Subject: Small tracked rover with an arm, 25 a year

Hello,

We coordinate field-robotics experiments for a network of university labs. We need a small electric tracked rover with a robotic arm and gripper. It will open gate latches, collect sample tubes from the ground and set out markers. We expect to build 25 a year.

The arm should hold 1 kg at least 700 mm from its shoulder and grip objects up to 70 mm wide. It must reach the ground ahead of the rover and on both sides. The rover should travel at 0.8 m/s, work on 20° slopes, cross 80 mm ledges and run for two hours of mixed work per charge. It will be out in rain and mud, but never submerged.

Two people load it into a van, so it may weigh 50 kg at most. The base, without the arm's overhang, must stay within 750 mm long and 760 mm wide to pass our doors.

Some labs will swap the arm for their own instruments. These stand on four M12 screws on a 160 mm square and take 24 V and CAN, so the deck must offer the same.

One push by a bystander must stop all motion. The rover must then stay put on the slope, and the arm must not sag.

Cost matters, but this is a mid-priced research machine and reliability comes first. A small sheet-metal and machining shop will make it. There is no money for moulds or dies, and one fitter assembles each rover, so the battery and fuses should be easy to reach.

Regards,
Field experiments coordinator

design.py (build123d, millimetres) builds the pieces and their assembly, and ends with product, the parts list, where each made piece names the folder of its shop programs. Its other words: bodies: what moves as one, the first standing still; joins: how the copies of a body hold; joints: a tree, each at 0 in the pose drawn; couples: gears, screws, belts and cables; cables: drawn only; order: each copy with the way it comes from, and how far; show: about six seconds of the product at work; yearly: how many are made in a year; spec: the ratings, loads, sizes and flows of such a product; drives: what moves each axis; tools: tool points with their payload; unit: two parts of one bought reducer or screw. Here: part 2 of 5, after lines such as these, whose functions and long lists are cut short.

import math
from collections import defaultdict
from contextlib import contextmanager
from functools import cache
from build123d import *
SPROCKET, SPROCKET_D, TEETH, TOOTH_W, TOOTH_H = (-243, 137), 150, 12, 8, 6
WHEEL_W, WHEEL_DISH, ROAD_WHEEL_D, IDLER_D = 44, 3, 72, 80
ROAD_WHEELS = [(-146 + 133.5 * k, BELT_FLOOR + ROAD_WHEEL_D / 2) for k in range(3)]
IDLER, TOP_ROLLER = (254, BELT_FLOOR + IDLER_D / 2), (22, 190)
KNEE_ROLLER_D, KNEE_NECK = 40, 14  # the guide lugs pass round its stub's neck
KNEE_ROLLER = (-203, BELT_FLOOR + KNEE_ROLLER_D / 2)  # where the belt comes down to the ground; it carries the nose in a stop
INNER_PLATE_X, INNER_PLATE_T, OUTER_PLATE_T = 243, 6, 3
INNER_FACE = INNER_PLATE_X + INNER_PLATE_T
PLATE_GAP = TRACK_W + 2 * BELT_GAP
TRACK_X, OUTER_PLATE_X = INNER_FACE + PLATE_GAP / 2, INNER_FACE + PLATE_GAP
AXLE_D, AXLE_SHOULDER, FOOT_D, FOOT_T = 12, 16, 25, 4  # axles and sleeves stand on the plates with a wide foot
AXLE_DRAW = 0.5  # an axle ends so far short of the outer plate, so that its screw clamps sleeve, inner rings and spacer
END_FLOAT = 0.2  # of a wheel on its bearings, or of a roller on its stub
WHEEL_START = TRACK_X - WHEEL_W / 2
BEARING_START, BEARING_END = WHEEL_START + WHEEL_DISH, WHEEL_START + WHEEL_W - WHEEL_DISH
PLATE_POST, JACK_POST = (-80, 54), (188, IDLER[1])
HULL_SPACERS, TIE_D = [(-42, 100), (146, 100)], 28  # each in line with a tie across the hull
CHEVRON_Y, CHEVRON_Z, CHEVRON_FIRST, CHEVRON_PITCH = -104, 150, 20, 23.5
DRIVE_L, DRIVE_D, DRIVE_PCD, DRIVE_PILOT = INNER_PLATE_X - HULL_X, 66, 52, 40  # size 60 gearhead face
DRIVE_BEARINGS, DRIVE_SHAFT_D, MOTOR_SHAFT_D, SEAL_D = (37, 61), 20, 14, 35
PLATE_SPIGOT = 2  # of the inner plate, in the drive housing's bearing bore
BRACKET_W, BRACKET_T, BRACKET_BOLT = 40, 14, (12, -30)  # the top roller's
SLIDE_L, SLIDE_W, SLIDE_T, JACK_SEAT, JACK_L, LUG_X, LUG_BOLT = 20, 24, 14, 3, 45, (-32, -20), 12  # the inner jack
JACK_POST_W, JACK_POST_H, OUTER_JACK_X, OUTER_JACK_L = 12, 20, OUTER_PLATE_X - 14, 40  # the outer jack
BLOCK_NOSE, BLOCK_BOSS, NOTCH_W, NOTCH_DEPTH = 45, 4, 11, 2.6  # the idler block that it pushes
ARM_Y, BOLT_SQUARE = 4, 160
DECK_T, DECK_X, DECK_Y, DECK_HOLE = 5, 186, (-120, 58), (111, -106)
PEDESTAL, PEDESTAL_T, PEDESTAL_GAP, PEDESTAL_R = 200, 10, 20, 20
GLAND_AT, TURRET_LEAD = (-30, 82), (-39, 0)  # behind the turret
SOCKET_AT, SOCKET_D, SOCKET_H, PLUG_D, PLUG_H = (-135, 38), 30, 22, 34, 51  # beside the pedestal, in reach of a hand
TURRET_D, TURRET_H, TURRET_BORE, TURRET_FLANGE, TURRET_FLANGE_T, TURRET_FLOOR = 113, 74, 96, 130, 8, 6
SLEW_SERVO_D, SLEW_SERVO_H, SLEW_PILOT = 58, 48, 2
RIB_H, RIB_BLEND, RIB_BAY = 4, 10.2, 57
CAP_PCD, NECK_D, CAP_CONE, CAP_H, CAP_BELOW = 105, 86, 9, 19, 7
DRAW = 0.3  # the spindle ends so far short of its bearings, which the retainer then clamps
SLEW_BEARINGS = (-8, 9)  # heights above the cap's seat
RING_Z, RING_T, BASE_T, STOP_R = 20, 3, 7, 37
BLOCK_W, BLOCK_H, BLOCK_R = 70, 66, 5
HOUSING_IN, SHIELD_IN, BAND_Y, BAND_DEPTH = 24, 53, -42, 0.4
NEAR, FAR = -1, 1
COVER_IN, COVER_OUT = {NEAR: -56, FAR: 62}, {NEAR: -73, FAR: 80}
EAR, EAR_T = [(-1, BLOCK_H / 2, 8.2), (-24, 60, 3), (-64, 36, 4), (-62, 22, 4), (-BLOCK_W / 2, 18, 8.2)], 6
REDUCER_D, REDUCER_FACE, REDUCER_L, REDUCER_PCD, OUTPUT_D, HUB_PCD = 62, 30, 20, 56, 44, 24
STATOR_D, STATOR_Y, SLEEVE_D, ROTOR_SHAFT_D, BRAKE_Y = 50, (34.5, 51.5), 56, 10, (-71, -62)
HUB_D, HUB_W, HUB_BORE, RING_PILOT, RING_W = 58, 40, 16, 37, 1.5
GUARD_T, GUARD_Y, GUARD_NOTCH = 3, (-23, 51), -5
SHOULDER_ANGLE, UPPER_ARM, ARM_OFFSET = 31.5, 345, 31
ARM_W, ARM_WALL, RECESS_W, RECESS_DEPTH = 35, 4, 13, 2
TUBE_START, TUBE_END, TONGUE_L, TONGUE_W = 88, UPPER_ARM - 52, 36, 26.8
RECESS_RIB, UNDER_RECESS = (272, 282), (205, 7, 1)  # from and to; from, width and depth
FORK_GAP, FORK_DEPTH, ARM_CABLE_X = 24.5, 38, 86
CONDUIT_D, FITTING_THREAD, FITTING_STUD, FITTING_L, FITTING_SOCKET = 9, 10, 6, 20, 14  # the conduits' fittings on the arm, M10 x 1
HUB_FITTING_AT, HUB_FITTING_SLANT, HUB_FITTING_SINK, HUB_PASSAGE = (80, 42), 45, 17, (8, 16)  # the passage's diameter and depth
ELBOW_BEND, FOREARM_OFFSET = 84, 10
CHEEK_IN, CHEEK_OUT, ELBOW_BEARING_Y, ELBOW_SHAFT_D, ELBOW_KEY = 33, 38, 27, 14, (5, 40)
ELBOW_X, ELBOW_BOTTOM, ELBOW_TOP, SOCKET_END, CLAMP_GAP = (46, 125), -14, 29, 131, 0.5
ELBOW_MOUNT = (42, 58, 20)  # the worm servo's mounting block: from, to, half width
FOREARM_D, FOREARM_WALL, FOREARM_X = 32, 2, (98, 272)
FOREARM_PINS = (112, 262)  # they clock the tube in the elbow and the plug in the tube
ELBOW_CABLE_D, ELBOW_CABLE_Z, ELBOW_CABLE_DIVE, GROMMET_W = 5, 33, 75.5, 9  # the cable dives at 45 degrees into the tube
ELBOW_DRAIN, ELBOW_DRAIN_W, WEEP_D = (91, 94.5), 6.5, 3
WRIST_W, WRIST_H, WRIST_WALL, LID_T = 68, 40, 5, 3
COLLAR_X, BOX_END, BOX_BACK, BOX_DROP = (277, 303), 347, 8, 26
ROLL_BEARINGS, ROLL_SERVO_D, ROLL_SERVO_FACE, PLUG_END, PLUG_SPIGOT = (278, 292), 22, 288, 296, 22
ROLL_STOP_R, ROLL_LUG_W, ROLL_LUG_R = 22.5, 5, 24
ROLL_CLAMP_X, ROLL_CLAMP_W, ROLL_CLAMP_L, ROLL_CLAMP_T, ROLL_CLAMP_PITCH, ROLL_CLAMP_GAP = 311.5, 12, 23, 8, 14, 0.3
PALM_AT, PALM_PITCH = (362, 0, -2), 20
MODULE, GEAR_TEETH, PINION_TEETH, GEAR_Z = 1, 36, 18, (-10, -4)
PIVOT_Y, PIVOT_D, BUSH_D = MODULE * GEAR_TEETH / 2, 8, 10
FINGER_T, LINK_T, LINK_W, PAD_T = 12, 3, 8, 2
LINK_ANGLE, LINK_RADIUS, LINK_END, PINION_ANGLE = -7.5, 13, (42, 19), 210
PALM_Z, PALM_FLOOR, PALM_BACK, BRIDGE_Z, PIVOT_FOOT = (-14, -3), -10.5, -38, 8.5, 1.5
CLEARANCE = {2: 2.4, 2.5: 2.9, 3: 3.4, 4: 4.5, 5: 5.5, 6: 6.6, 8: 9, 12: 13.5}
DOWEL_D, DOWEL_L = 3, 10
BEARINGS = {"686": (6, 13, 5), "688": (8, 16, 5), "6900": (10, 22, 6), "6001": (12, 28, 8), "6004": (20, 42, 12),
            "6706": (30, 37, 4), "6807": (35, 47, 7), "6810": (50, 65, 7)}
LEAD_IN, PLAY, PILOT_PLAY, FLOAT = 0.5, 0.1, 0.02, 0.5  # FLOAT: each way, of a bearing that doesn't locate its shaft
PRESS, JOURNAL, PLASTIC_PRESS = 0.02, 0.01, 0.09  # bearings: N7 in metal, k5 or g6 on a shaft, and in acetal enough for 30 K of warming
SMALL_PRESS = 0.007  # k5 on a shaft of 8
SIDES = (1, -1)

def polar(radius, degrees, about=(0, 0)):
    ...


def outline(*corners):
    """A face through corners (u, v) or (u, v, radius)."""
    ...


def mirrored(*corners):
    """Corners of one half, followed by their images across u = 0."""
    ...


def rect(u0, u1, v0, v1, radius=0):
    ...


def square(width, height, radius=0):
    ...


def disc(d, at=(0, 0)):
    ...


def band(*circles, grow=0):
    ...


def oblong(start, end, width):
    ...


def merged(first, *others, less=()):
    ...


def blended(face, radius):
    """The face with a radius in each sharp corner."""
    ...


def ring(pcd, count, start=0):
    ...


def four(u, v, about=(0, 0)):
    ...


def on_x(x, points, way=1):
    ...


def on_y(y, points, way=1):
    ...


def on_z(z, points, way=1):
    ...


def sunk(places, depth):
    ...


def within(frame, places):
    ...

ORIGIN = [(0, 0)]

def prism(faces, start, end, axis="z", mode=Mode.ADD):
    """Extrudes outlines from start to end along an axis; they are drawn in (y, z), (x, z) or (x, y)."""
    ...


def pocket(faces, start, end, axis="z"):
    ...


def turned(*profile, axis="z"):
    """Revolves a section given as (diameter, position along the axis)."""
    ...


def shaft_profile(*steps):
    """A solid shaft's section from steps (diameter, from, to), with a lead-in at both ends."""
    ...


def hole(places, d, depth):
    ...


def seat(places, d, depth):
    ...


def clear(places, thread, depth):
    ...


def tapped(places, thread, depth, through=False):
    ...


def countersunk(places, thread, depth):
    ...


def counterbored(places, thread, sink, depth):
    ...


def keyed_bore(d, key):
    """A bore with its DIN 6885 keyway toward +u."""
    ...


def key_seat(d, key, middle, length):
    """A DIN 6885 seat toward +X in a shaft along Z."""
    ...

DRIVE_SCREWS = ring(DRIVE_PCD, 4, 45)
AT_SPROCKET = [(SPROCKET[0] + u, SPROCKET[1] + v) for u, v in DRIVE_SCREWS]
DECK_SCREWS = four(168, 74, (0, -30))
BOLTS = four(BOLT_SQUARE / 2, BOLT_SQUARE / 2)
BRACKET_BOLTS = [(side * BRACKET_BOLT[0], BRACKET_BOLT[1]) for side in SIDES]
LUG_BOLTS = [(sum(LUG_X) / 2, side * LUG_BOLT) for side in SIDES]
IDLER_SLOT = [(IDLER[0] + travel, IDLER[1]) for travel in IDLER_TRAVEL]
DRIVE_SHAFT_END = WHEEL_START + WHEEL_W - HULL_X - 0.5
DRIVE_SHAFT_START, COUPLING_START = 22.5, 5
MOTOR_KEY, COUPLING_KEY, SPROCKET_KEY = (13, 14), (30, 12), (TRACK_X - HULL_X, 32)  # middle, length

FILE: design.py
def make_outer_plate():
    """It stands outboard of the belt, which a kerb presses in behind it."""
    with BuildPart() as plate:
        prism(band((*SPROCKET, 65), (-156, 54, 31), (IDLER[0], 53, 34), (24, 160, 39)), 0, OUTER_PLATE_T)
        clear(on_z(OUTER_PLATE_T, ROAD_WHEELS), 8, OUTER_PLATE_T)
        pocket(oblong(*IDLER_SLOT, CLEARANCE[8]), 0, OUTER_PLATE_T)  # under the washer
        clear(on_z(OUTER_PLATE_T, [PLATE_POST, JACK_POST]), 4, OUTER_PLATE_T)
        hole(on_z(OUTER_PLATE_T, [SPROCKET, (24, 168)]), 23, OUTER_PLATE_T)
        hole(on_z(OUTER_PLATE_T, [(-243, 180), (-187, 183), (-127, 185), (-36, 185), *((CHEVRON_Y, CHEVRON_Z + 25 * k) for k in (-1, 0, 1))]), 10, OUTER_PLATE_T)
        hole(on_z(OUTER_PLATE_T, [(y, 104) for y in (-144, -78, 121)]), 6, OUTER_PLATE_T)
        for side in SIDES:
            for k in range(3):
                y = CHEVRON_Y + side * (CHEVRON_FIRST + k * CHEVRON_PITCH)
                half = [(y - 4.5, 25, 1.5), (y + 4.5, 25, 1.5), (y + side * 14 + 4.5, 0, 2), (y + 4.5, -25, 1.5), (y - 4.5, -25, 1.5), (y + side * 14 - 4.5, 0, 2)]
                pocket(outline(*((u, CHEVRON_Z + v, r) for u, v, r in half)), 0, OUTER_PLATE_T)
    return plate.part


PLATE_TAPS = [(y + u, z + v) for (y, z), bolts in ((TOP_ROLLER, BRACKET_BOLTS), (IDLER, LUG_BOLTS)) for u, v in bolts]


def make_inner_plate_right():
    """Z = 0 faces the hull. Its spigot, cut with the seal's seat, enters the drive housing and centres the seal on the shaft."""
    t = INNER_PLATE_T
    with BuildPart() as plate:
        prism(band((*SPROCKET, 60), (*KNEE_ROLLER, 16), (*IDLER, 28), (*TOP_ROLLER, 24)), 0, t)
        pocket([oblong((-168, 152), (-42, 160), 50), oblong((-140, 97), (-100, 97), 30), oblong((25, 95), (75, 95), 50), oblong(*IDLER_SLOT, CLEARANCE[8])], 0, t)
        pocket(disc(DRIVE_D + 2, SPROCKET) - disc(BEARINGS["6004"][1] - 2 * PILOT_PLAY, SPROCKET), 0, PLATE_SPIGOT)
        hole(on_z(t, [SPROCKET]), SEAL_D, t)
        clear(on_z(t, AT_SPROCKET), 5, t)
        clear(on_z(t, [KNEE_ROLLER, *ROAD_WHEELS, *HULL_SPACERS]), 8, t)
        clear(on_z(t, [PLATE_POST]), 4, t)
        countersunk(on_z(0, [JACK_POST], -1), 6, t)
        tapped(on_z(t, PLATE_TAPS), 6, t, through=True)
    return plate.part


def make_inner_plate_left():
    return mirror(make_inner_plate_right(), Plane.XY.offset(INNER_PLATE_T / 2))


def post(thread, depth, *steps):
    """A turned post along Z with a tapped hole in each end."""
    turned(*shaft_profile(*steps))
    tapped(on_z(steps[-1][2], ORIGIN) + on_z(steps[0][1], ORIGIN, -1), thread, depth)


def make_hull_spacer():
    with BuildPart() as spacer:
        sleeve(TIE_D, CLEARANCE[8], DRIVE_L)
    return spacer.part


def make_plate_post():
    with BuildPart() as spacer:
        post(4, 12, (10, 0, PLATE_GAP))
    return spacer.part


def make_jack_post():
    """X points to the tail. It spaces the plates, and takes the jack screw of the idler's outer end."""
    with BuildPart() as bar:
        prism(square(JACK_POST_W, JACK_POST_H), 0, PLATE_GAP)
        tapped(on_z(0, ORIGIN, -1), 6, 16)
        tapped(on_z(PLATE_GAP, ORIGIN), 4, 8.2)
        tapped(on_x(JACK_POST_W / 2, [(0, OUTER_JACK_X - INNER_FACE)]), 6, JACK_POST_W, through=True)
    return bar.part


def make_axle():
    shoulder = BEARING_START - INNER_FACE
    with BuildPart() as axle:
        post(8, 18, (FOOT_D, 0, FOOT_T), (AXLE_SHOULDER, FOOT_T, shoulder), (AXLE_D - JOURNAL, shoulder, PLATE_GAP - AXLE_DRAW))
    return axle.part


def make_knee_stub():
    shoulder = BEARING_START - INNER_FACE
    with BuildPart() as stub:
        post(8, 17, (FOOT_D, 0, FOOT_T), (KNEE_NECK, FOOT_T, shoulder), (AXLE_D - JOURNAL, shoulder, BEARING_END + END_FLOAT - INNER_FACE))
    return stub.part


def make_roller_stub():
    start = INNER_FACE + BRACKET_T
    with BuildPart() as stub:
        post(8, 17, (AXLE_SHOULDER, 0, BEARING_START - start), (AXLE_D - JOURNAL, BEARING_START - start, BEARING_END + END_FLOAT - start))
    return stub.part


def sleeve(outside, bore, length):
    prism(disc(outside), 0, length)
    hole(on_z(length, ORIGIN), bore, length)


def make_axle_sleeve():
    """Its foot spreads the end screw's load on the outer plate."""
    length, bore = OUTER_PLATE_X - BEARING_END, AXLE_D + 0.2
    with BuildPart() as tube:
        turned((bore, 0), (AXLE_SHOULDER, 0), (AXLE_SHOULDER, length - FOOT_T), (FOOT_D, length - FOOT_T), (FOOT_D, length), (bore, length))
    return tube.part


def make_idler_block():
    """X points to the tail. It is the sleeve of the idler's axle: it bridges the outer plate's slot, and the outer jack stands in its notch."""
    length, half, notch = OUTER_PLATE_X - BEARING_END, FOOT_D / 2, NOTCH_W / 2
    with BuildPart() as block:
        prism(outline((-BLOCK_NOSE, -half, 2), (half, -half, half), (half, half, half), (-BLOCK_NOSE, half, 2)), BLOCK_BOSS, length)
        prism(disc(AXLE_SHOULDER), 0, BLOCK_BOSS)
        pocket(rect(-BLOCK_NOSE - NOTCH_W, NOTCH_DEPTH - BLOCK_NOSE, -notch, notch, NOTCH_DEPTH), 0, length)
        hole(on_z(length, ORIGIN), AXLE_D + 0.2, length)
    return block.part


def make_bearing_spacer():
    """Between a wheel's inner rings, so that both bearings share a side load."""
    with BuildPart() as tube:
        sleeve(AXLE_SHOULDER, AXLE_D + 0.2, BEARING_END - BEARING_START - 2 * BEARINGS["6001"][2])
    return tube.part


def wheel(d):
    _, outside, width = BEARINGS["6001"]
    turned(*shaft_profile((d, 0, WHEEL_W)))
    faces = on_z(WHEEL_W, ORIGIN) + on_z(0, ORIGIN, -1)
    hole(faces, max(d - 20, outside + 4), WHEEL_DISH)
    seat(sunk(faces, WHEEL_DISH), outside - PLASTIC_PRESS, width + END_FLOAT / 2)
    hole(faces[:1], outside - 4, WHEEL_W)


def make_road_wheel():
    with BuildPart() as roller:
        wheel(ROAD_WHEEL_D)
    return roller.part


def make_knee_roller():
    with BuildPart() as roller:
        wheel(KNEE_ROLLER_D)
    return roller.part


def make_idler():
    with BuildPart() as roller:
        wheel(IDLER_D)
    return roller.part


def make_sprocket():
    """Its drum carries the belt, and its teeth enter the belt's windows."""
    r, low = SPROCKET_D / 2, (WHEEL_W - TOOTH_W) / 2
    tooth = outline((r - 2, -6.5), (r + TOOTH_H, -3), (r + TOOTH_H, 3), (r - 2, 6.5))
    with BuildPart() as sprocket:
        prism(disc(SPROCKET_D), 0, WHEEL_W)
        prism(blended(merged(disc(SPROCKET_D), *(Rot(0, 0, 360 * k / TEETH) * tooth for k in range(TEETH))), 3.2), low, low + TOOTH_W)
        web = merged(disc(SPROCKET_D - 12), less=[disc(40)])
        pocket(web, 0, low)
        pocket(web, low + TOOTH_W, WHEEL_W)
        pocket([disc(32, at) for at in ring(78, 6, 30)], 0, WHEEL_W)  # a key reaches the motor's screws through these
        pocket(keyed_bore(DRIVE_SHAFT_D, 6), 0, WHEEL_W)
        seat(on_z(WHEEL_W, ORIGIN) + on_z(0, ORIGIN, -1), DRIVE_SHAFT_D, 1)
    return sprocket.part


def make_drive_housing():
    """The gearhead's pilot centres it, and its bearing bore the inner plate; four screws draw plate, housing, hull and gearhead together."""
    length = DRIVE_L + PLATE_SPIGOT
    with BuildPart() as housing:
        turned(*shaft_profile((DRIVE_D, 0, length)))
        seat(on_z(0, ORIGIN, -1), DRIVE_PILOT, DRIVE_BEARINGS[0] - 5)
        seat(on_z(length, ORIGIN), BEARINGS["6004"][1], length - DRIVE_BEARINGS[0])
        hole(on_z(length, ORIGIN), 36, length)
        clear(on_z(length, DRIVE_SCREWS), 5, length)
        hole(on_z(0, DRIVE_SCREWS, -1), 7, DRIVE_BEARINGS[0] - 2)
    return housing.part


def make_drive_shaft():
    first, second = DRIVE_BEARINGS
    collar = first + BEARINGS["6004"][2]
    with BuildPart() as shaft:
        turned(*shaft_profile((MOTOR_SHAFT_D - 0.02, DRIVE_SHAFT_START, first), (DRIVE_SHAFT_D + JOURNAL, first, collar), (25, collar, second),
                              (DRIVE_SHAFT_D + JOURNAL, second, DRIVE_L), (DRIVE_SHAFT_D - 0.03, DRIVE_L, DRIVE_SHAFT_END)))
        key_seat(MOTOR_SHAFT_D, 5, *COUPLING_KEY)
        key_seat(DRIVE_SHAFT_D, 6, *SPROCKET_KEY)
        tapped(on_z(DRIVE_SHAFT_END, ORIGIN), 8, 20)
    return shaft.part


def make_coupling():
    length = DRIVE_BEARINGS[0] - COUPLING_START
    with BuildPart() as coupling:
        turned(*shaft_profile((26, 0, length)))
        pocket(keyed_bore(MOTOR_SHAFT_D, 5), 0, length)
        seat(on_z(length, ORIGIN) + on_z(0, ORIGIN, -1), MOTOR_SHAFT_D, 1)
    return coupling.part


def make_seal_sleeve():
    """The lip seal runs on it, and it spaces the sprocket from the bearing."""
    length = WHEEL_START - INNER_PLATE_X
    with BuildPart() as tube:
        turned(*shaft_profile((25, 0, length)))
        seat(on_z(length, ORIGIN), DRIVE_SHAFT_D, length)
    return tube.part


def make_roller_bracket():
    """Y is up."""
    half, foot = BRACKET_W / 2, BRACKET_BOLT[1] - 8
    with BuildPart() as bracket:
        prism(outline((-half, foot, 3), (half, foot, 3), (half, half, half), (-half, half, half)), 0, BRACKET_T)
        clear(on_z(BRACKET_T, BRACKET_BOLTS), 6, BRACKET_T)
        countersunk(on_z(0, ORIGIN, -1), 8, BRACKET_T)
    return bracket.part


def make_tension_slide():
    """X points to the tail. The inner jack pushes it and the idler's axle along the plate's slot, and the axle's bolt locks them."""
    with BuildPart() as slide:
        prism(rect(-SLIDE_L / 2, SLIDE_L / 2, -SLIDE_W / 2, SLIDE_W / 2, 2), 0, SLIDE_T)
        clear(on_z(SLIDE_T, ORIGIN), 8, SLIDE_T)
        clear(on_x(-SLIDE_L / 2, [(0, SLIDE_T / 2)], -1), 6, JACK_SEAT)
    return slide.part


def make_tension_lug():
    with BuildPart() as lug:
        prism(rect(*LUG_X, -LUG_BOLT - 8, LUG_BOLT + 8, 2), 0, SLIDE_T)
        clear(on_z(SLIDE_T, LUG_BOLTS), 6, SLIDE_T)
        tapped(on_x(LUG_X[1], [(0, SLIDE_T / 2)]), 6, LUG_X[1] - LUG_X[0], through=True)
    return lug.part


# ======== Deck, pedestal and turret

TURRET_FEET, CAP_SCREWS = ring(TURRET_FLANGE + 4, 4, 45), ring(CAP_PCD, 4, 45)
SLEW_SERVO_SCREWS, SPINDLE_SCREWS = ring(48, 4, 45), ring(36, 4, 45)
SLEW_KEY, CAP_SEAT, SEAL_RECESS = (3, 20), 2, 76
SPINDLE_TOP, SLEW_STOP = RING_Z + RING_T, on_z(-CAP_BELOW, [(-STOP_R, 0)], -1)


def make_deck_plate():
    half = PEDESTAL / 2 + 2
    with BuildPart() as deck:
        prism(outline(*mirrored((half, ARM_Y - half - 8, 3), (half + 6, DECK_Y[0], 3), (DECK_X - 12, DECK_Y[0], 6), (DECK_X, DECK_Y[0] + 12, 6),
                                (DECK_X, DECK_Y[1], 10), (half, DECK_Y[1], 4), (half, ARM_Y + half, PEDESTAL_R))), 0, DECK_T)
        pocket([oblong((side * 127, y), (side * 159, y), 5) for side in SIDES for y in range(-56, 17, 12)], 0, DECK_T)
        clear(within(Pos(0, ARM_Y), on_z(DECK_T, BOLTS)), 12, DECK_T)
        clear(on_z(DECK_T, DECK_SCREWS), 5, DECK_T)
        hole(on_z(DECK_T, [SOCKET_AT]), SOCKET_D + 2, DECK_T)
        hole(on_z(DECK_T, [(side * DECK_HOLE[0], DECK_HOLE[1]) for side in SIDES]), 5, DECK_T)
    return deck.part


PEDESTAL_EDGE = 1


def pedestal_plate(plate):
    prism(square(PEDESTAL, PEDESTAL, PEDESTAL_R), 0, PEDESTAL_T)
    chamfer(plate.edges().group_by(Axis.Z)[-1], PEDESTAL_EDGE)
    clear(on_z(PEDESTAL_T, BOLTS), 12, PEDESTAL_T)


def make_lower_plate():
    with BuildPart() as plate:
        pedestal_plate(plate)
        pocket(square(136, 136, 30), 0, PEDESTAL_T)
    return plate.part


def make_upper_plate():
    with BuildPart() as plate:
        pedestal_plate(plate)
        tapped(on_z(PEDESTAL_T, TURRET_FEET), 6, PEDESTAL_T, through=True)
        tapped(on_z(PEDESTAL_T, [GLAND_AT]), 16, PEDESTAL_T, through=True)  # M16 x 1.5, EN 60423
        hole(on_z(PEDESTAL_T, [TURRET_LEAD]), 11, PEDESTAL_T)
    return plate.part


def make_pedestal_spacer():
    with BuildPart() as spacer:
        turned(*shaft_profile((25, 0, PEDESTAL_GAP)))
        clear(on_z(PEDESTAL_GAP, ORIGIN), 12, PEDESTAL_GAP)
    return spacer.part


def make_turret():
    with BuildPart() as turret:
        prism(blended(merged(disc(TURRET_FLANGE), *(disc(16, at) for at in TURRET_FEET)), 8.2), 0, TURRET_FLANGE_T)
        with BuildSketch():
            Circle(TURRET_D / 2 + RIB_H)
            for k in range(4):  # the bays leave a rib under each of the cap's screws
                SlotArc(Edge.make_three_point_arc(*(polar(TURRET_D / 2 + RIB_BLEND, 90 * k + n * RIB_BAY / 2) for n in (-1, 0, 1))), 2 * RIB_BLEND, mode=Mode.SUBTRACT)
        extrude(amount=TURRET_H)
        seat(on_z(TURRET_H, ORIGIN), TURRET_BORE, TURRET_H - TURRET_FLOOR - SLEW_PILOT)
        hole(on_z(TURRET_FLOOR + SLEW_PILOT, ORIGIN), SLEW_SERVO_D + PILOT_PLAY, SLEW_PILOT)  # bored with the cap's seat, it centres the servo under the spindle
        tapped(on_z(TURRET_H, CAP_SCREWS), 4, 12)
        clear(on_z(TURRET_FLANGE_T, TURRET_FEET), 6, TURRET_FLANGE_T)
        countersunk(on_z(0, SLEW_SERVO_SCREWS, -1), 4, TURRET_FLOOR)
        hole(on_z(0, [TURRET_LEAD], -1), 11, TURRET_FLOOR + SLEW_PILOT)
    return turret.part


def make_turret_cap():
    """Z = 0 lies on the turret. It holds both slew bearings, the face seal and the stop screw."""
    _, outside, width = BEARINGS["6810"]
    lower, upper = SLEW_BEARINGS
    spigot = TURRET_BORE - 2 * PILOT_PLAY
    with BuildPart() as cap:
        turned((0, -CAP_BELOW), (spigot - 2, -CAP_BELOW), (spigot, 1 - CAP_BELOW), (spigot, 0), (TURRET_D, 0), (TURRET_D, 1.5),
               (NECK_D, CAP_CONE), (NECK_D, CAP_H), (0, CAP_H))
        hole(on_z(CAP_H, ORIGIN), SEAL_RECESS, CAP_H - upper - width)
        seat(on_z(upper + width, ORIGIN), outside - PRESS, width)
        seat(on_z(-CAP_BELOW, ORIGIN, -1), outside - PRESS, CAP_BELOW + lower + width)
        hole(on_z(CAP_H, ORIGIN), outside - 4, CAP_H + CAP_BELOW)
        hole(on_z(CAP_CONE, CAP_SCREWS), 10, CAP_CONE - CAP_SEAT)
        clear(on_z(CAP_SEAT, CAP_SCREWS), 4, CAP_SEAT)
        tapped(SLEW_STOP, 4, 9.5)
    return cap.part

def make_spindle():
    """Its flange is the bright ring under the shoulder."""
    bore, _, width = BEARINGS["6810"]
    lower, shoulder = SLEW_BEARINGS[0] + DRAW, SLEW_BEARINGS[1] + width
    with BuildPart() as spindle:
        turned(*shaft_profile((bore - JOURNAL, lower, shoulder), (bore + 4, shoulder, RING_Z), (NECK_D, RING_Z, SPINDLE_TOP), (23.95, SPINDLE_TOP, SPINDLE_TOP + 1.5)))
        pocket(keyed_bore(MOTOR_SHAFT_D, 5), lower, SPINDLE_TOP + 2)
        seat(on_z(lower, ORIGIN, -1), MOTOR_SHAFT_D, 1)
        tapped(on_z(SPINDLE_TOP, SPINDLE_SCREWS), 5, 10.5)
        tapped(on_z(lower, SPINDLE_SCREWS, -1), 4, 9.5)
    return spindle.part


def make_slew_spacer():
    """Between the inner rings."""
    bore, _, width = BEARINGS["6810"]
    with BuildPart() as tube:
        sleeve(bore + 4.5, bore + 0.1, SLEW_BEARINGS[1] - SLEW_BEARINGS[0] - width)
    return tube.part


def make_slew_retainer():
    """It clamps the inner rings on the spindle."""
    land, top = BEARINGS["6810"][0] + 4, SLEW_BEARINGS[0]
    with BuildPart() as retainer:
        prism(blended(merged(disc(2 * STOP_R - 10), oblong((0, 0), (STOP_R, 0), 5)), 3.2), top - 4, top - 1)
        prism(disc(land), top - 4, top)
        hole(on_z(top, ORIGIN), 24, 4)
        clear(on_z(top, SPINDLE_SCREWS), 4, 4)
    return retainer.part


# ======== Shoulder: the origin is on the J2 axis, which is Y

BLOCK_BOTTOM = -BLOCK_H / 2
COVER_SCREWS, COVER_SINK, COVER_ROUND = four(BLOCK_W / 2 - 6, BLOCK_H / 2 - 6), 3.5, 3
HOUSING_FEET, HOUSING_DOWELS, DOWEL_OUT = four(25, HOUSING_IN + 5), four(16, HOUSING_IN + EAR_T / 2), 4
REDUCER_SCREWS, HUB_SCREWS, BRAKE_SCREWS, DRIVER_SCREWS = ring(REDUCER_PCD, 10, 18), ring(HUB_PCD, 6), ring(37, 3, 90), four(15.5, 15.5)
GUARD_SCREWS = [(-15, -26), (38, -26), (-27, 26)]
SHOULDER_TIE = on_x(BLOCK_W / 2, [(-34, -26)])  # a spare fixing point
BRACKET_SCREW = Location(Plane((-15, -HOUSING_IN - EAR_T / 2, 33 + 27 * 14 / 23), (-23, 0, 27), (27, 0, 23)))
TRUNNION_BEARING_Y, PILOT_D, PILOT_DEPTH, DRIVER_Y = HOUSING_IN + 1.5, 35, 1.5, COVER_IN[FAR] + 5
TRUNNION_END, REDUCER_END = TRUNNION_BEARING_Y + BEARINGS["6807"][2] + 1.5, -REDUCER_FACE - REDUCER_L
WAVE_Y, BRAKE_HUB_END, ROTOR_END = (-52, -42.5), -68.5, DRIVER_Y - 4.5
ROTOR_BEARING_Y, WAVE_FLAT, BRAKE_FLAT = (BRAKE_Y[1], SHIELD_IN + 1), (8, 7.2), (6, 5.5)  # flats: diameter, across
PLATE_FLANGE_Y, ROTOR_SEAL, ROTOR_SEAL_Y = REDUCER_END - 5, (8, 12, 3), WAVE_Y[0] - 1.5
DRIVER_ENTRY, BRAKE_ENTRY, ENTRY_T = (-4, 4), (-13, -7), 5  # the notches by which the thin leads enter the covers
DRIVER_FITTINGS = on_x(-BLOCK_W / 2, [(COVER_IN[FAR] + 8, z) for z in (-12, 12)], -1)  # of the first and the second conduit
ENTRY_END, DRIVE_PLUG, STATOR_LEAD_X = {NEAR: BRAKE_Y[0] + 3, FAR: COVER_OUT[FAR] - COVER_ROUND}, DRIVER_Y + 4.5, 21


def block_outline():
    return square(BLOCK_W, BLOCK_H, BLOCK_R)


def make_shoulder_base():
    bottom = BLOCK_BOTTOM - BASE_T
    with BuildPart() as base:
        prism(disc(NECK_D + 2), bottom, BLOCK_BOTTOM)
        prism(rect(BLOCK_W / 2 - 6, BLOCK_W / 2, 2 - HOUSING_IN, HOUSING_IN - 2, 2), BLOCK_BOTTOM, -19)
        seat(on_z(bottom, ORIGIN, -1), 24, 2)
        countersunk(on_z(BLOCK_BOTTOM, SPINDLE_SCREWS), 5, BASE_T)
        countersunk(on_z(bottom, HOUSING_FEET, -1), 4, BASE_T)
        seat(on_z(BLOCK_BOTTOM, HOUSING_DOWELS), DOWEL_D, BASE_T)  # two dowels set each housing on the common axis
        tapped(on_x(BLOCK_W / 2, GUARD_SCREWS[:1]), 3, 6, through=True)
    return base.part


def shoulder_housing(side, outer):
    """A box beside the arm's root, with the sloping bracket on its inner end."""
    w, h = BLOCK_W / 2, BLOCK_H / 2
    underneath = lambda points: on_z(-h, [point for point in points if point[1] * side > 0], -1)
    prism(block_outline(), side * HOUSING_IN, outer, "y")
    prism(outline((w, -h, BLOCK_R), (w, h, BLOCK_R), *EAR, (-w, -h, BLOCK_R)), side * HOUSING_IN, side * (HOUSING_IN + EAR_T), "y")
    hole(on_y(side * HOUSING_IN, [(-54, 32)], -side), 5.5, EAR_T)  # for a cable tie
    tapped(on_y(outer, COVER_SCREWS, side), 3, 9)
    tapped(underneath(HOUSING_FEET), 4, 8.2)
    seat(underneath(HOUSING_DOWELS), DOWEL_D, DOWEL_OUT + 1.5)


def make_gear_housing():
    with BuildPart() as housing:
        shoulder_housing(NEAR, COVER_IN[NEAR])
        pocket(block_outline() - square(BLOCK_W - 2 * BAND_DEPTH, BLOCK_H - 2 * BAND_DEPTH, BLOCK_R - BAND_DEPTH), BAND_Y, COVER_IN[NEAR], "y")
        seat(on_y(COVER_IN[NEAR], ORIGIN, -1), REDUCER_D, -COVER_IN[NEAR] - REDUCER_FACE)
        hole(on_y(-HOUSING_IN, ORIGIN), OUTPUT_D + 2, EAR_T)
        tapped(on_y(-HOUSING_IN, REDUCER_SCREWS), 3, EAR_T, through=True)
        tapped(SHOULDER_TIE, 3, 7)
        tapped(on_x(BLOCK_W / 2, GUARD_SCREWS[2:]), 3, 6.5)
        tapped([BRACKET_SCREW], 4, 9)
    return housing.part


def make_bearing_plate():
    """It shares the reducer's bore and screws, so its bearing centres the wave generator."""
    _, outside, width = BEARINGS["686"]
    with BuildPart() as plate:
        turned(*shaft_profile((49, BRAKE_Y[1], PLATE_FLANGE_Y), (REDUCER_D - PILOT_PLAY, PLATE_FLANGE_Y, REDUCER_END)), axis="y")
        hole(on_y(REDUCER_END, ORIGIN), 43, REDUCER_END - ROTOR_SEAL_Y)
        seat(on_y(BRAKE_Y[1], ORIGIN, -1), outside - PRESS / 2, width)  # the brake's back shuts the outer ring in
        hole(on_y(ROTOR_SEAL_Y, ORIGIN), ROTOR_SEAL[1], ROTOR_SEAL_Y - BRAKE_Y[1])
        clear(on_y(REDUCER_END, REDUCER_SCREWS), 3, REDUCER_END - PLATE_FLANGE_Y)
        tapped(on_y(BRAKE_Y[1], BRAKE_SCREWS, -1), 2.5, 4.5)
    return plate.part


def make_wave_collar():
    """Between the wave generator and the bearing's inner ring."""
    bore, _, width = BEARINGS["686"]
    start, flange = ROTOR_BEARING_Y[0] + width, WAVE_Y[0] - 1
    with BuildPart() as collar:
        turned((bore, start), (ROTOR_SEAL[0] - 0.6, start), (ROTOR_SEAL[0], start + 0.3), (ROTOR_SEAL[0], flange), (11, flange), (11, WAVE_Y[0]), (bore, WAVE_Y[0]), axis="y")
    return collar.part


def make_motor_housing():
    with BuildPart() as housing:
        shoulder_housing(FAR, SHIELD_IN)
        seat(on_y(SHIELD_IN, ORIGIN), SLEEVE_D, SHIELD_IN - TRUNNION_END)
        seat(on_y(TRUNNION_END, ORIGIN), BEARINGS["6807"][1] + JOURNAL, TRUNNION_END - TRUNNION_BEARING_Y + FLOAT)  # the outer ring floats
        hole(on_y(HOUSING_IN, ORIGIN, -1), 44, 2)
        tapped(on_x(BLOCK_W / 2, GUARD_SCREWS[1:2]), 3, 6.5)
    return housing.part


def make_end_shield():
    """The stator is bonded in its sleeve and comes out with it. It carries the servo drive, and the rotor's far bearing floats in it."""
    _, outside, width = BEARINGS["688"]
    back, floor = COVER_IN[FAR], ROTOR_BEARING_Y[1]
    with BuildPart() as shield:
        prism(block_outline(), SHIELD_IN, back, "y")
        prism(disc(SLEEVE_D - 2 * PILOT_PLAY), STATOR_Y[0], SHIELD_IN, "y")
        prism([disc(6.5, at) for at in DRIVER_SCREWS], back, DRIVER_Y, "y")
        seat(on_y(STATOR_Y[0], ORIGIN, -1), STATOR_D, STATOR_Y[1] - STATOR_Y[0])
        hole(on_y(STATOR_Y[0], ORIGIN, -1), STATOR_D - 1, floor - STATOR_Y[0])
        seat(on_y(floor, ORIGIN, -1), outside + JOURNAL, width + 2 * FLOAT)
        hole(on_y(back, ORIGIN), outside - 3, back - floor)
        hole(on_y(back, [(STATOR_LEAD_X, 0)]), 6, back - floor)
        clear(on_y(back, COVER_SCREWS), 3, back - SHIELD_IN)
        tapped(on_y(DRIVER_Y, DRIVER_SCREWS), 2.5, 6)
    return shield.part


def shoulder_cover(cover, side, entry):
    prism(block_outline(), COVER_IN[side], COVER_OUT[side], "y")
    fillet(cover.edges().group_by(Axis.Y)[-(side > 0)], COVER_ROUND)
    counterbored(on_y(COVER_OUT[side], COVER_SCREWS, side), 3, COVER_SINK, abs(COVER_OUT[side] - COVER_IN[side]))
    pocket(rect(-BLOCK_W, 0, *entry), COVER_IN[side], ENTRY_END[side], "y")


LABEL_DEPTH, BROW_L, BROW_W, BROW_Z, BROW_H = 0.4, 48, 4, 26.5, 1.2


def make_brake_cover():
    with BuildPart() as cover:
        shoulder_cover(cover, NEAR, BRAKE_ENTRY)
        pocket(rect(-8, 8, -23, 23, 6), COVER_OUT[NEAR], COVER_OUT[NEAR] + LABEL_DEPTH, "y")  # the label's field
        prism(Pos(0, BROW_Z) * square(BROW_L, BROW_W, 1.5), COVER_OUT[NEAR], COVER_OUT[NEAR] - BROW_H, "y")  # the rib between the upper screws
        pocket(disc(REDUCER_D + 0.5), COVER_IN[NEAR], PLATE_FLANGE_Y - 3.5, "y")
        pocket(disc(52), COVER_IN[NEAR], BRAKE_Y[0] - 0.5, "y")
    return cover.part


def make_driver_cover():
    with BuildPart() as cover:
        shoulder_cover(cover, FAR, DRIVER_ENTRY)
        pocket(square(BLOCK_W - 2 * ENTRY_T, 44, 4), COVER_IN[FAR], ENTRY_END[FAR], "y")
        tapped(DRIVER_FITTINGS, FITTING_THREAD, ENTRY_T, through=True)
    return cover.part


def make_shoulder_guard():
    """Drawn in (y, z). The notch lets the arm down to the ground, and the upper screw stands beside it."""
    notch, top, (y, z) = ARM_W / 2 + 1.5, BLOCK_H / 2, GUARD_SCREWS[2]
    with BuildPart() as guard:
        prism(outline((GUARD_Y[0], 1 - top, 3), (GUARD_Y[1], 1 - top, 3), (GUARD_Y[1], top, 3), (notch, top, 1), (notch, GUARD_NOTCH, 2),
                      (-notch, GUARD_NOTCH, 2), (-notch, top, 1), (y - 4.5, top, 3), (y - 4.5, z - 4, 3), (GUARD_Y[0], z - 12, 3)), 0, GUARD_T)
        clear(on_z(GUARD_T, GUARD_SCREWS), 3, GUARD_T)
    return guard.part


def make_trunnion():
    """It carries the arm's far side in the 6807 bearing, whose inner ring is pressed on it."""
    face = HUB_W / 2 + RING_W
    with BuildPart() as trunnion:
        turned(*shaft_profile((HUB_BORE - 0.02, face - 4, face), (BEARINGS["6807"][0] + PRESS, face, TRUNNION_END - 1.5), (38, TRUNNION_END - 1.5, TRUNNION_END)), axis="y")
        hole(on_y(TRUNNION_END, ORIGIN), ROTOR_SHAFT_D + 2.5, 20)
        counterbored(on_y(TRUNNION_END, HUB_SCREWS), 4, 4.2, 20)
    return trunnion.part


ROTOR_FLATS = [(WAVE_FLAT, WAVE_Y[0], WAVE_Y[1]), (BRAKE_FLAT, BRAKE_HUB_END, BRAKE_Y[1] + DRAW)]


def make_rotor_shaft():
    """Its end screw clamps brake hub, bearing, collar and wave generator against its shoulder."""
    start, step, far = BRAKE_HUB_END + DRAW, WAVE_Y[0] + DRAW, ROTOR_BEARING_Y[1]
    with BuildPart() as shaft:
        turned(*shaft_profile((BEARINGS["686"][0] - JOURNAL, start, step), (WAVE_FLAT[0] - JOURNAL, step, WAVE_Y[1]), (ROTOR_SHAFT_D, WAVE_Y[1], far),
                              (BEARINGS["688"][0] + SMALL_PRESS, far, ROTOR_END)), axis="y")
        for (d, across), *span in ROTOR_FLATS:
            pocket(rect(-d, d, *span), across - d / 2, d)
        tapped(on_y(start, ORIGIN, -1), 2.5, 6)
    return shaft.part


# ======== Upper arm: X runs along it; hub and tube have their origin on J2, the fork on J3

ARM_TOP = ARM_OFFSET + ARM_W / 2
TONGUE_SCREWS = [(10, 8.5), (TONGUE_L - 10, -8.5)]
FORK_START = TUBE_END - UPPER_ARM
FORK_EAR_Y = -(ARM_W + FORK_GAP) / 4
CLIP_SCREWS = {3: on_y(-ARM_W / 2, [(-29, -10)], -1), 2.5: on_z(ARM_W / 2, [(-21, FORK_EAR_Y)]) + on_x(ARM_W / 2, [(FORK_EAR_Y, 0)])}  # fixing points for cable ties
ARM_CABLE_D, HUB_FITTING = 9, Pos(HUB_FITTING_AT[0], 0, HUB_FITTING_AT[1]) * Rot(0, HUB_FITTING_SLANT - 90, 0)


def tongue_screws(start, way, across, middle):
    return [place for side in SIDES for place in on_z(middle + side * across / 2, [(start + way * u, v) for u, v in TONGUE_SCREWS], side)]


def tongue(start, way, middle):
    prism(rect(-TONGUE_W / 2, TONGUE_W / 2, middle - TONGUE_W / 2, middle + TONGUE_W / 2, 2), start, start + way * TONGUE_L, "x")
    tapped(tongue_screws(start, way, TONGUE_W, middle), 4, 7.5)


def side_recesses(face):
    for side in SIDES:
        pocket(face, side * ARM_W / 2, side * (ARM_W / 2 - RECESS_DEPTH), "y")


def make_shoulder_hub():
    r, under = HUB_D / 2, ARM_OFFSET - ARM_W / 2
    neck = merged(band((0, 0, r), (24, ARM_TOP - 6, 6)) & rect(-r, 24, -r, ARM_TOP), disc(HUB_D), rect(24, TUBE_START, under, ARM_TOP), rect(20, 25, under, ARM_OFFSET))
    with BuildPart() as hub:
        prism(disc(HUB_D), -HUB_W / 2, HUB_W / 2, "y")
        prism(disc(RING_PILOT - 0.06), HUB_W / 2, HUB_W / 2 + RING_W, "y")  # it centres the encoder's ring
        prism(neck.fillet_2d(8.2, [neck.vertices().sort_by_distance((r, under, 0))[0]]), -ARM_W / 2, ARM_W / 2, "y")
        tongue(TUBE_START, 1, ARM_OFFSET)
        for start, end in ((26, 40), (43, 74)):
            side_recesses(rect(start, end, ARM_OFFSET - RECESS_W / 2, ARM_OFFSET + RECESS_W / 2, 3))
        seat(on_y(-HUB_W / 2, ORIGIN, -1), PILOT_D + 0.04, PILOT_DEPTH)
        seat(on_y(HUB_W / 2 + RING_W, ORIGIN), HUB_BORE, HUB_W + RING_W)
        clear(on_y(HUB_W / 2 + RING_W, HUB_SCREWS), 4, HUB_W + RING_W)
        hole(on_x(TUBE_START + TONGUE_L, [(0, ARM_OFFSET)]), ARM_CABLE_D, TUBE_START + TONGUE_L - ARM_CABLE_X)
        hole(sunk([HUB_FITTING], -FITTING_L), HUB_FITTING_SINK, FITTING_L)  # the second conduit's fitting sits here
        tapped([HUB_FITTING], FITTING_THREAD, FITTING_STUD + 2)
        hole([HUB_FITTING], *HUB_PASSAGE)
    return hub.part


ARM_SCREWS = tongue_screws(TUBE_START, 1, ARM_W, ARM_OFFSET) + tongue_screws(TUBE_END, -1, ARM_W, ARM_OFFSET)


def make_upper_arm():
    with BuildPart() as arm:
        prism(Pos(0, ARM_OFFSET) * square(ARM_W, ARM_W, 2), TUBE_START, TUBE_END, "x")
        pocket(Pos(0, ARM_OFFSET) * square(ARM_W - 2 * ARM_WALL, ARM_W - 2 * ARM_WALL), TUBE_START, TUBE_END, "x")
        for start, end in ((TUBE_START - 4, RECESS_RIB[0]), (RECESS_RIB[1], TUBE_END + 4)):
            side_recesses(rect(start, end, ARM_OFFSET - RECESS_W / 2, ARM_OFFSET + RECESS_W / 2, 3))
        start, width, depth = UNDER_RECESS
        pocket(rect(start, TUBE_END + 4, -width / 2, width / 2, 3), ARM_TOP - ARM_W, ARM_TOP - ARM_W + depth)
        countersunk(ARM_SCREWS, 4, ARM_WALL)
    return arm.part


def make_elbow_fork():
    half = ARM_W / 2
    with BuildPart() as fork:
        prism(outline((FORK_START, -half), (half, -half, half), (half, half, half), (FORK_START, half)), -half, half, "y")
        tongue(FORK_START, -1, 0)
        pocket(rect(-FORK_DEPTH, ARM_W, -FORK_GAP / 2, FORK_GAP / 2, 5.2), -half, half)
        side_recesses(rect(FORK_START - 4, -20, -RECESS_W / 2, RECESS_W / 2, 3))
        pocket(Rot(0, 0, 90) * keyed_bore(ELBOW_SHAFT_D, ELBOW_KEY[0]), -half, half, "y")
        seat(on_y(half, ORIGIN) + on_y(-half, ORIGIN, -1), ELBOW_SHAFT_D, 1)
        hole(on_x(FORK_START - TONGUE_L, ORIGIN, -1), ARM_CABLE_D, TONGUE_L - FORK_START - FORK_DEPTH + 2)
        tapped(CLIP_SCREWS[3], 3, (ARM_W - FORK_GAP) / 2, through=True)
        tapped(CLIP_SCREWS[2.5], 2.5, 7)
    return fork.part


def make_elbow_shaft():
    """Along Z."""
    journal, shoulder = BEARINGS["6900"][0] - JOURNAL, ELBOW_BEARING_Y - PLAY / 2
    with BuildPart() as shaft:
        turned(*shaft_profile((journal, -CHEEK_IN, -shoulder), (ELBOW_SHAFT_D - 0.02, -shoulder, shoulder), (journal, shoulder, CHEEK_IN)))
        key_seat(ELBOW_SHAFT_D, ELBOW_KEY[0], 0, ELBOW_KEY[1])
    return shaft.part


# ======== Elbow and forearm: the origin is on J3, and X runs along the forearm

MOUNT_SCREW, MOUNT_Z, CHEEK_SCREW, CHEEK_END = (52, 3), (-5, 25), (60, -7), 66
CLAMP_SCREWS = [(x, side * 29.5) for x in (78, 113) for side in SIDES]
EYE_AT, EYE_SCREWS, WAIST_Y, EYE_T = (95, -24), [(95, -8), (95, 2)], 27, 3
ELBOW_TIE = on_x(ELBOW_X[1], [(-26, 4)])  # a spare fixing point
FOREARM_DOWEL = on_z(ELBOW_BOTTOM, [(FOREARM_PINS[0], 0)], -1)
PLUG_PIN = on_y(FOREARM_D / 2, [(FOREARM_PINS[1], 0)])
COVER_Z, WING_Z, BOSS_Y = FOREARM_OFFSET + CLAMP_GAP, 19, ELBOW_BEARING_Y - 1
WING_RIM_Z, COVER_TIE_Z = WING_Z + 4, ELBOW_TOP - 2
TROUGH_Z, MOTOR_ROOM_Z = ELBOW_TOP - 2, (-8, 24.5)
LOBE_X, LOBE_GROOVES, LOBE_GROOVE_Y, GROOVE_W, GROOVE_DEPTH = (85, 106), (90, 95.5, 101), (27, 33), 3, 1  # the ribbed lobe on the cover's far side
GROMMET_SLOT = [(ELBOW_CABLE_DIVE + run, 0) for run in (4, 10)]
COVER_TIE = on_z(COVER_TIE_Z, [(51, 28)])  # a fixing point for a cable clip


def cheek(side, shape, boss):
    _, outside, width = BEARINGS["6900"]
    prism(shape, side * CHEEK_IN, side * CHEEK_OUT, "y")
    prism(boss, side * BOSS_Y, side * CHEEK_IN, "y")
    seat(on_y(side * BOSS_Y, ORIGIN, -side), outside - PRESS / 2, width + 1)
    hole(on_y(side * BOSS_Y, ORIGIN, -side), outside - 4, width + 1.7)
    clear(on_y(side * CHEEK_OUT, [MOUNT_SCREW], side), 5, CHEEK_OUT - CHEEK_IN)
    countersunk(on_y(side * CHEEK_OUT, [CHEEK_SCREW], side), 4, CHEEK_OUT - CHEEK_IN)


def make_near_cheek():
    with BuildPart() as plate:
        cheek(-1, outline((-16, -14.5, 8), (37, -14.5, 3.2), (37, -37, 13), (CHEEK_END - 2, -37, 13), (CHEEK_END, -10, 20), (CHEEK_END, 10, 3), (30, 18, 60), (-16, 18, 14)), disc(28))
        hole(on_y(-CHEEK_OUT, [(50, -23)], -1), 15, CHEEK_OUT - CHEEK_IN)  # the first cable eye
    return plate.part


def make_far_cheek():
    with BuildPart() as plate:
        cheek(1, outline((-17, -19, 8), (CHEEK_END, -14, 3), (CHEEK_END, 10, 3), (44, 10, 4), (38, 21, 5), (-4, 28, 10), (-17, 16, 10)), band((0, 0, 14), (0, 12, 9)))
    return plate.part


def elbow_outline():
    x0, x1 = ELBOW_X
    half = [(x0, CHEEK_IN, 2), (70, CHEEK_IN, 6), (75, CHEEK_OUT, 4), (81, CHEEK_OUT, 4), (84, WAIST_Y, 3.2), (106, WAIST_Y, 3.2),
            (109, CHEEK_OUT, 4), (x1 - 6, CHEEK_OUT, 5), (x1, CHEEK_OUT - 7, 5)]
    return outline(*half, *((x, -y, r) for x, y, r in reversed(half)))


def elbow_half(face_z, mount_z, motor_z):
    """What housing and cover share: half of the tube's socket, and room for the servo."""
    axis, half = (0, FOREARM_OFFSET), ELBOW_MOUNT[2] + PLAY / 2
    way = math.copysign(1, motor_z - face_z)
    prism(disc(FOREARM_D + 8, axis) & rect(-30, 30, *sorted((face_z, face_z + 30 * way))), ELBOW_X[1], SOCKET_END, "x")
    pocket(rect(ELBOW_X[0] - 10, ELBOW_MOUNT[1] + 0.2, -half, half, 3.2), face_z, mount_z)
    pocket(rect(ELBOW_MOUNT[1] - 8, FOREARM_X[0] - 4, -15, 15, 3.2), face_z, motor_z)
    pocket(disc(FOREARM_D, axis), FOREARM_X[0], SOCKET_END, "x")
    pocket(disc(FOREARM_D - 6, axis), FOREARM_X[0] - 5, FOREARM_X[0], "x")


def make_elbow_housing():
    with BuildPart() as housing:
        prism(elbow_outline(), ELBOW_BOTTOM, FOREARM_OFFSET)
        elbow_half(FOREARM_OFFSET, MOUNT_Z[0], MOTOR_ROOM_Z[0])
        pocket(oblong(*((x, 0) for x in ELBOW_DRAIN), ELBOW_DRAIN_W), ELBOW_BOTTOM, FOREARM_OFFSET)  # what the seams let in runs out before the tube's bung
        for side in SIDES:
            clear(on_y(side * CHEEK_IN, [MOUNT_SCREW], side), 5, CHEEK_IN - ELBOW_MOUNT[2])
            tapped(on_y(side * CHEEK_IN, [CHEEK_SCREW], side), 4, 8.5)
        tapped(on_z(FOREARM_OFFSET, CLAMP_SCREWS), 4, 9)
        tapped(on_y(-WAIST_Y, EYE_SCREWS, -1), 3, 6.5)
        tapped(ELBOW_TIE, 3, 7)
        seat(FOREARM_DOWEL, DOWEL_D, DOWEL_L)
    return housing.part


def make_elbow_cover():
    """It bridges the servo's block and the forearm tube, and its screws clamp both."""
    spine, (x0, x1), (start, end) = ELBOW_MOUNT[2] + 3, ELBOW_X, LOBE_X
    with BuildPart() as cover:
        prism([elbow_outline(), rect(start - 7, end + 7, spine, CHEEK_OUT)], COVER_Z, WING_Z)
        prism(outline((x0, -spine, 3), (x1, -spine, 3), (x1, spine, 3), (end, spine, 3.2), (end, CHEEK_OUT, 6), (start, CHEEK_OUT, 6), (start, spine, 3.2), (x0, spine, 3)), COVER_Z, ELBOW_TOP)
        prism([rect(ELBOW_X[0], 68, *sorted((side * (CHEEK_IN - 3), side * (CHEEK_IN + 3))), 1) & elbow_outline() for side in SIDES], WING_Z, WING_RIM_Z)
        prism(rect(ELBOW_X[0], 56, spine - 3, CHEEK_IN) & elbow_outline(), WING_Z, COVER_TIE_Z)
        prism(rect(93, 99, -spine, spine, 2), ELBOW_TOP, ELBOW_TOP + 3)
        prism([rect(ELBOW_X[0] + 3, 90, *sorted((side * 16, side * 20)), 1.5) for side in SIDES], ELBOW_TOP, ELBOW_TOP + 2)
        elbow_half(COVER_Z, MOUNT_Z[1], MOTOR_ROOM_Z[1])
        pocket([rect(62, 92, -12, 12, 3.2), rect(ELBOW_X[0] - 5, 66, -7, 7)], TROUGH_Z, ELBOW_TOP)  # the cable's trough has a floor
        pocket(oblong(*GROMMET_SLOT, GROMMET_W), MOTOR_ROOM_Z[1], TROUGH_Z)
        grooves = [*(((104.5, side * 17), (119.5, side * 17)) for side in SIDES), *([(x, y) for y in LOBE_GROOVE_Y] for x in LOBE_GROOVES)]
        pocket([oblong(*ends, GROOVE_W) for ends in grooves], ELBOW_TOP - GROOVE_DEPTH, ELBOW_TOP)
        clear(on_z(WING_Z, CLAMP_SCREWS), 4, WING_Z - COVER_Z)
        tapped(COVER_TIE, 4, 9.2)
    return cover.part


def make_cable_eye():
    """Drawn in (x, z)."""
    with BuildPart() as eye:
        prism(blended(merged(disc(25, EYE_AT), oblong(EYE_AT, EYE_SCREWS[1], 11)), 2), 0, EYE_T)
        hole(on_z(EYE_T, [EYE_AT]), 15, EYE_T)
        clear(on_z(EYE_T, EYE_SCREWS), 3, EYE_T)
    return eye.part


def make_forearm():
    """From here on the origin lies on the tube's axis."""
    with BuildPart() as tube:
        prism(disc(FOREARM_D), *FOREARM_X, "x")
        pocket(disc(FOREARM_D - 2 * FOREARM_WALL), *FOREARM_X, "x")
        hole(on_z(-FOREARM_D / 2, [(FOREARM_PINS[0], 0)], -1), DOWEL_D + 0.1, 2 * FOREARM_WALL)
        hole(PLUG_PIN, 2, 2 * FOREARM_WALL)
        hole(on_z(-FOREARM_D / 2, [(FOREARM_X[1] - PLUG_SPIGOT - WEEP_D / 2, 0)], -1), WEEP_D, 2 * FOREARM_WALL)  # condensate leaves at the low end
    return tube.part


# ======== Wrist and gripper

ROLL_SCREWS, ROLL_RETAINER_T, CABLE_SLOT, SLOT_FLOOR = ring(17, 3, 90), 1.5, 3.2, -12.2
COLLAR_SCREWS = [(side * y, z) for side in SIDES for y, z in ((24, 7), (22, -13))]
ROLL_STOP, ROLL_LUG_X = on_x(COLLAR_X[0], [(-ROLL_STOP_R, 0)], -1), (FOREARM_X[1], COLLAR_X[0] - 0.5)
LID_Z, LID_GAP, GRIP_LEAD_Z, COLLAR_BEVEL = WRIST_H / 2 - LID_T, 18, -13, 8
LID_SCREWS = [(291, side * 26) for side in SIDES]
LID_FRONT_SCREWS = [(BOX_END - 7, side * (WRIST_W - WRIST_WALL) / 2) for side in SIDES]
LID_SEAM_W, LID_SEAM_DEPTH, COLLAR_RECESS, BOX_PANEL, BOX_PANEL_DEPTH = 2, 0.6, 5, (308, 335, -16, -6), 0.8
# Fixing points for a camera or sensor, closed by their screws
COLLAR_TIES = {3: on_z(WRIST_H / 2, [(299.5, 13)]), 2.5: on_y(COLLAR_RECESS - WRIST_W / 2, [(296, 1)], -1)}
BOX_TIES = on_y(-WRIST_W / 2, [(319, 6), (328, 6), (328, 0), (342, 3)], -1)
ROLL_SHAFT_D, ROLL_FLAT = 6, 2.5
ROLL_HUB_X, ROLL_HUB_Y = [ROLL_CLAMP_X + side * (ROLL_CLAMP_W + 1) / 2 for side in (-1, 1)], ROLL_CLAMP_L / 2 + 3
ROLL_CLAMP_SCREWS = [(ROLL_CLAMP_X, side * ROLL_CLAMP_PITCH / 2) for side in SIDES]
PALM_FRAME = Pos(PALM_AT) * Rot(0, -PALM_PITCH, 0)
BOX_INSIDE = WRIST_W - 2 * WRIST_WALL
PALM_W = BOX_INSIDE - PLAY
PALM_SCREWS = [(x, sum(PALM_Z) / 2) for x in (-33.5, -24.5)]
GRIP_SERVO_SCREWS = four(3.5, 16.5, (-27.5, 2))
PIVOTS = [(0, side * PIVOT_Y) for side in SIDES]
PINION_AT = polar(MODULE * (GEAR_TEETH + PINION_TEETH) / 2, PINION_ANGLE, PIVOTS[0])
LINK_ROOT = polar(LINK_RADIUS, LINK_ANGLE)
PINION_SQUARE, PINION_PILOT, PINION_JOURNAL = 4, 4.1, PIVOT_D - 0.05
GEAR_PHASE = 90 / GEAR_TEETH  # a quarter pitch, so that like gears mesh
FINGER_Z = GEAR_Z[1] + FINGER_T / 2


def plug_body():
    start, end = FOREARM_X[1] - PLUG_SPIGOT, FOREARM_X[1]
    turned(*shaft_profile((FOREARM_D - 2 * FOREARM_WALL - 0.25, start, end), (FOREARM_D, end, ROLL_BEARINGS[0]), (BEARINGS["6706"][0] - JOURNAL, ROLL_BEARINGS[0], PLUG_END)), axis="x")
    seat(on_x(start, ORIGIN, -1), ROLL_SERVO_D + 0.1, ROLL_SERVO_FACE - start)
    hole(on_x(PLUG_END, ORIGIN), 10.1, PLUG_END - ROLL_SERVO_FACE)


def make_wrist_plug():
    """Bonded and pinned in the tube. It holds the roll servo and both thin bearings, and the gripper's cable is potted in its slot.
    Its lug meets the collar's stop screw at 164 degrees either way."""
    lug = outline((0, -ROLL_LUG_W / 2), (ROLL_LUG_R, -ROLL_LUG_W / 2, 1), (ROLL_LUG_R, ROLL_LUG_W / 2, 1), (0, ROLL_LUG_W / 2))
    with BuildPart() as plug:
        plug_body()
        prism(blended(merged(disc(FOREARM_D), lug), 3.2) - disc(FOREARM_D - 2), *ROLL_LUG_X, "x")
        clear(on_x(PLUG_END, ROLL_SCREWS), 2, PLUG_END - ROLL_SERVO_FACE)
        hole(PLUG_PIN, 2, FOREARM_D / 4)
        pocket(rect(FOREARM_X[1] - PLUG_SPIGOT, PLUG_END, -CABLE_SLOT / 2, CABLE_SLOT / 2), SLOT_FLOOR, -FOREARM_D / 2)
    return plug.part


def make_roll_spacer():
    """Between the inner rings."""
    bore, _, width = BEARINGS["6706"]
    with BuildPart() as tube:
        sleeve(bore + 2.5, bore + 0.1, ROLL_BEARINGS[1] - ROLL_BEARINGS[0] - width - PLAY / 2)
    return tube.part


def make_roll_retainer():
    with BuildPart() as retainer:
        prism(disc(FOREARM_D), 0, ROLL_RETAINER_T)
        pocket([disc(8), oblong((0, -12), (0, -20), CABLE_SLOT + 0.4)], 0, ROLL_RETAINER_T)
        clear(on_z(ROLL_RETAINER_T, ROLL_SCREWS), 2, ROLL_RETAINER_T)
    return retainer.part


def wrist_outline(start, end):
    w = WRIST_W / 2
    return outline((start, 7 - w, 3), (start + 7, -w, 3), (end, -w), (end, w), (start + 7, w, 3), (start, w - 7, 3))


def make_wrist_collar():
    _, outside, width = BEARINGS["6706"]
    x0, x1 = COLLAR_X
    with BuildPart() as collar:
        prism(wrist_outline(x0, x1), -WRIST_H / 2, LID_Z)
        prism(rect(x0, x1, -LID_GAP, LID_GAP), LID_Z, WRIST_H / 2)
        seat(on_x(x0, ORIGIN, -1), outside - PRESS / 2, ROLL_BEARINGS[0] + width - x0)
        seat(on_x(x1, ORIGIN), outside - PRESS / 2, x1 - ROLL_BEARINGS[1])
        hole(on_x(x1, ORIGIN), outside - 2, x1 - x0)
        counterbored(on_x(x0, COLLAR_SCREWS, -1), 3, 3.2, x1 - x0)
        tapped(ROLL_STOP, 4, 9.5)
        tapped(on_z(LID_Z, LID_SCREWS), 3, 6)
        tapped(COLLAR_TIES[3], 3, WRIST_H / 4, through=True)
        tapped(COLLAR_TIES[2.5], 2.5, 6)
        for side in SIDES:
            pocket(rect(287, 300, -9, 5, 2.6), side * WRIST_W / 2, side * (WRIST_W / 2 - COLLAR_RECESS), "y")
            pocket(outline(*((side * (WRIST_W / 2 - u), v - WRIST_H / 2) for u, v in ((0, 0), (COLLAR_BEVEL, 0), (0, COLLAR_BEVEL)))), x0, x1, "x")
    return collar.part


BOX_SCREWS = [place for side in SIDES for place in within(PALM_FRAME, on_y(side * WRIST_W / 2, PALM_SCREWS, side))]
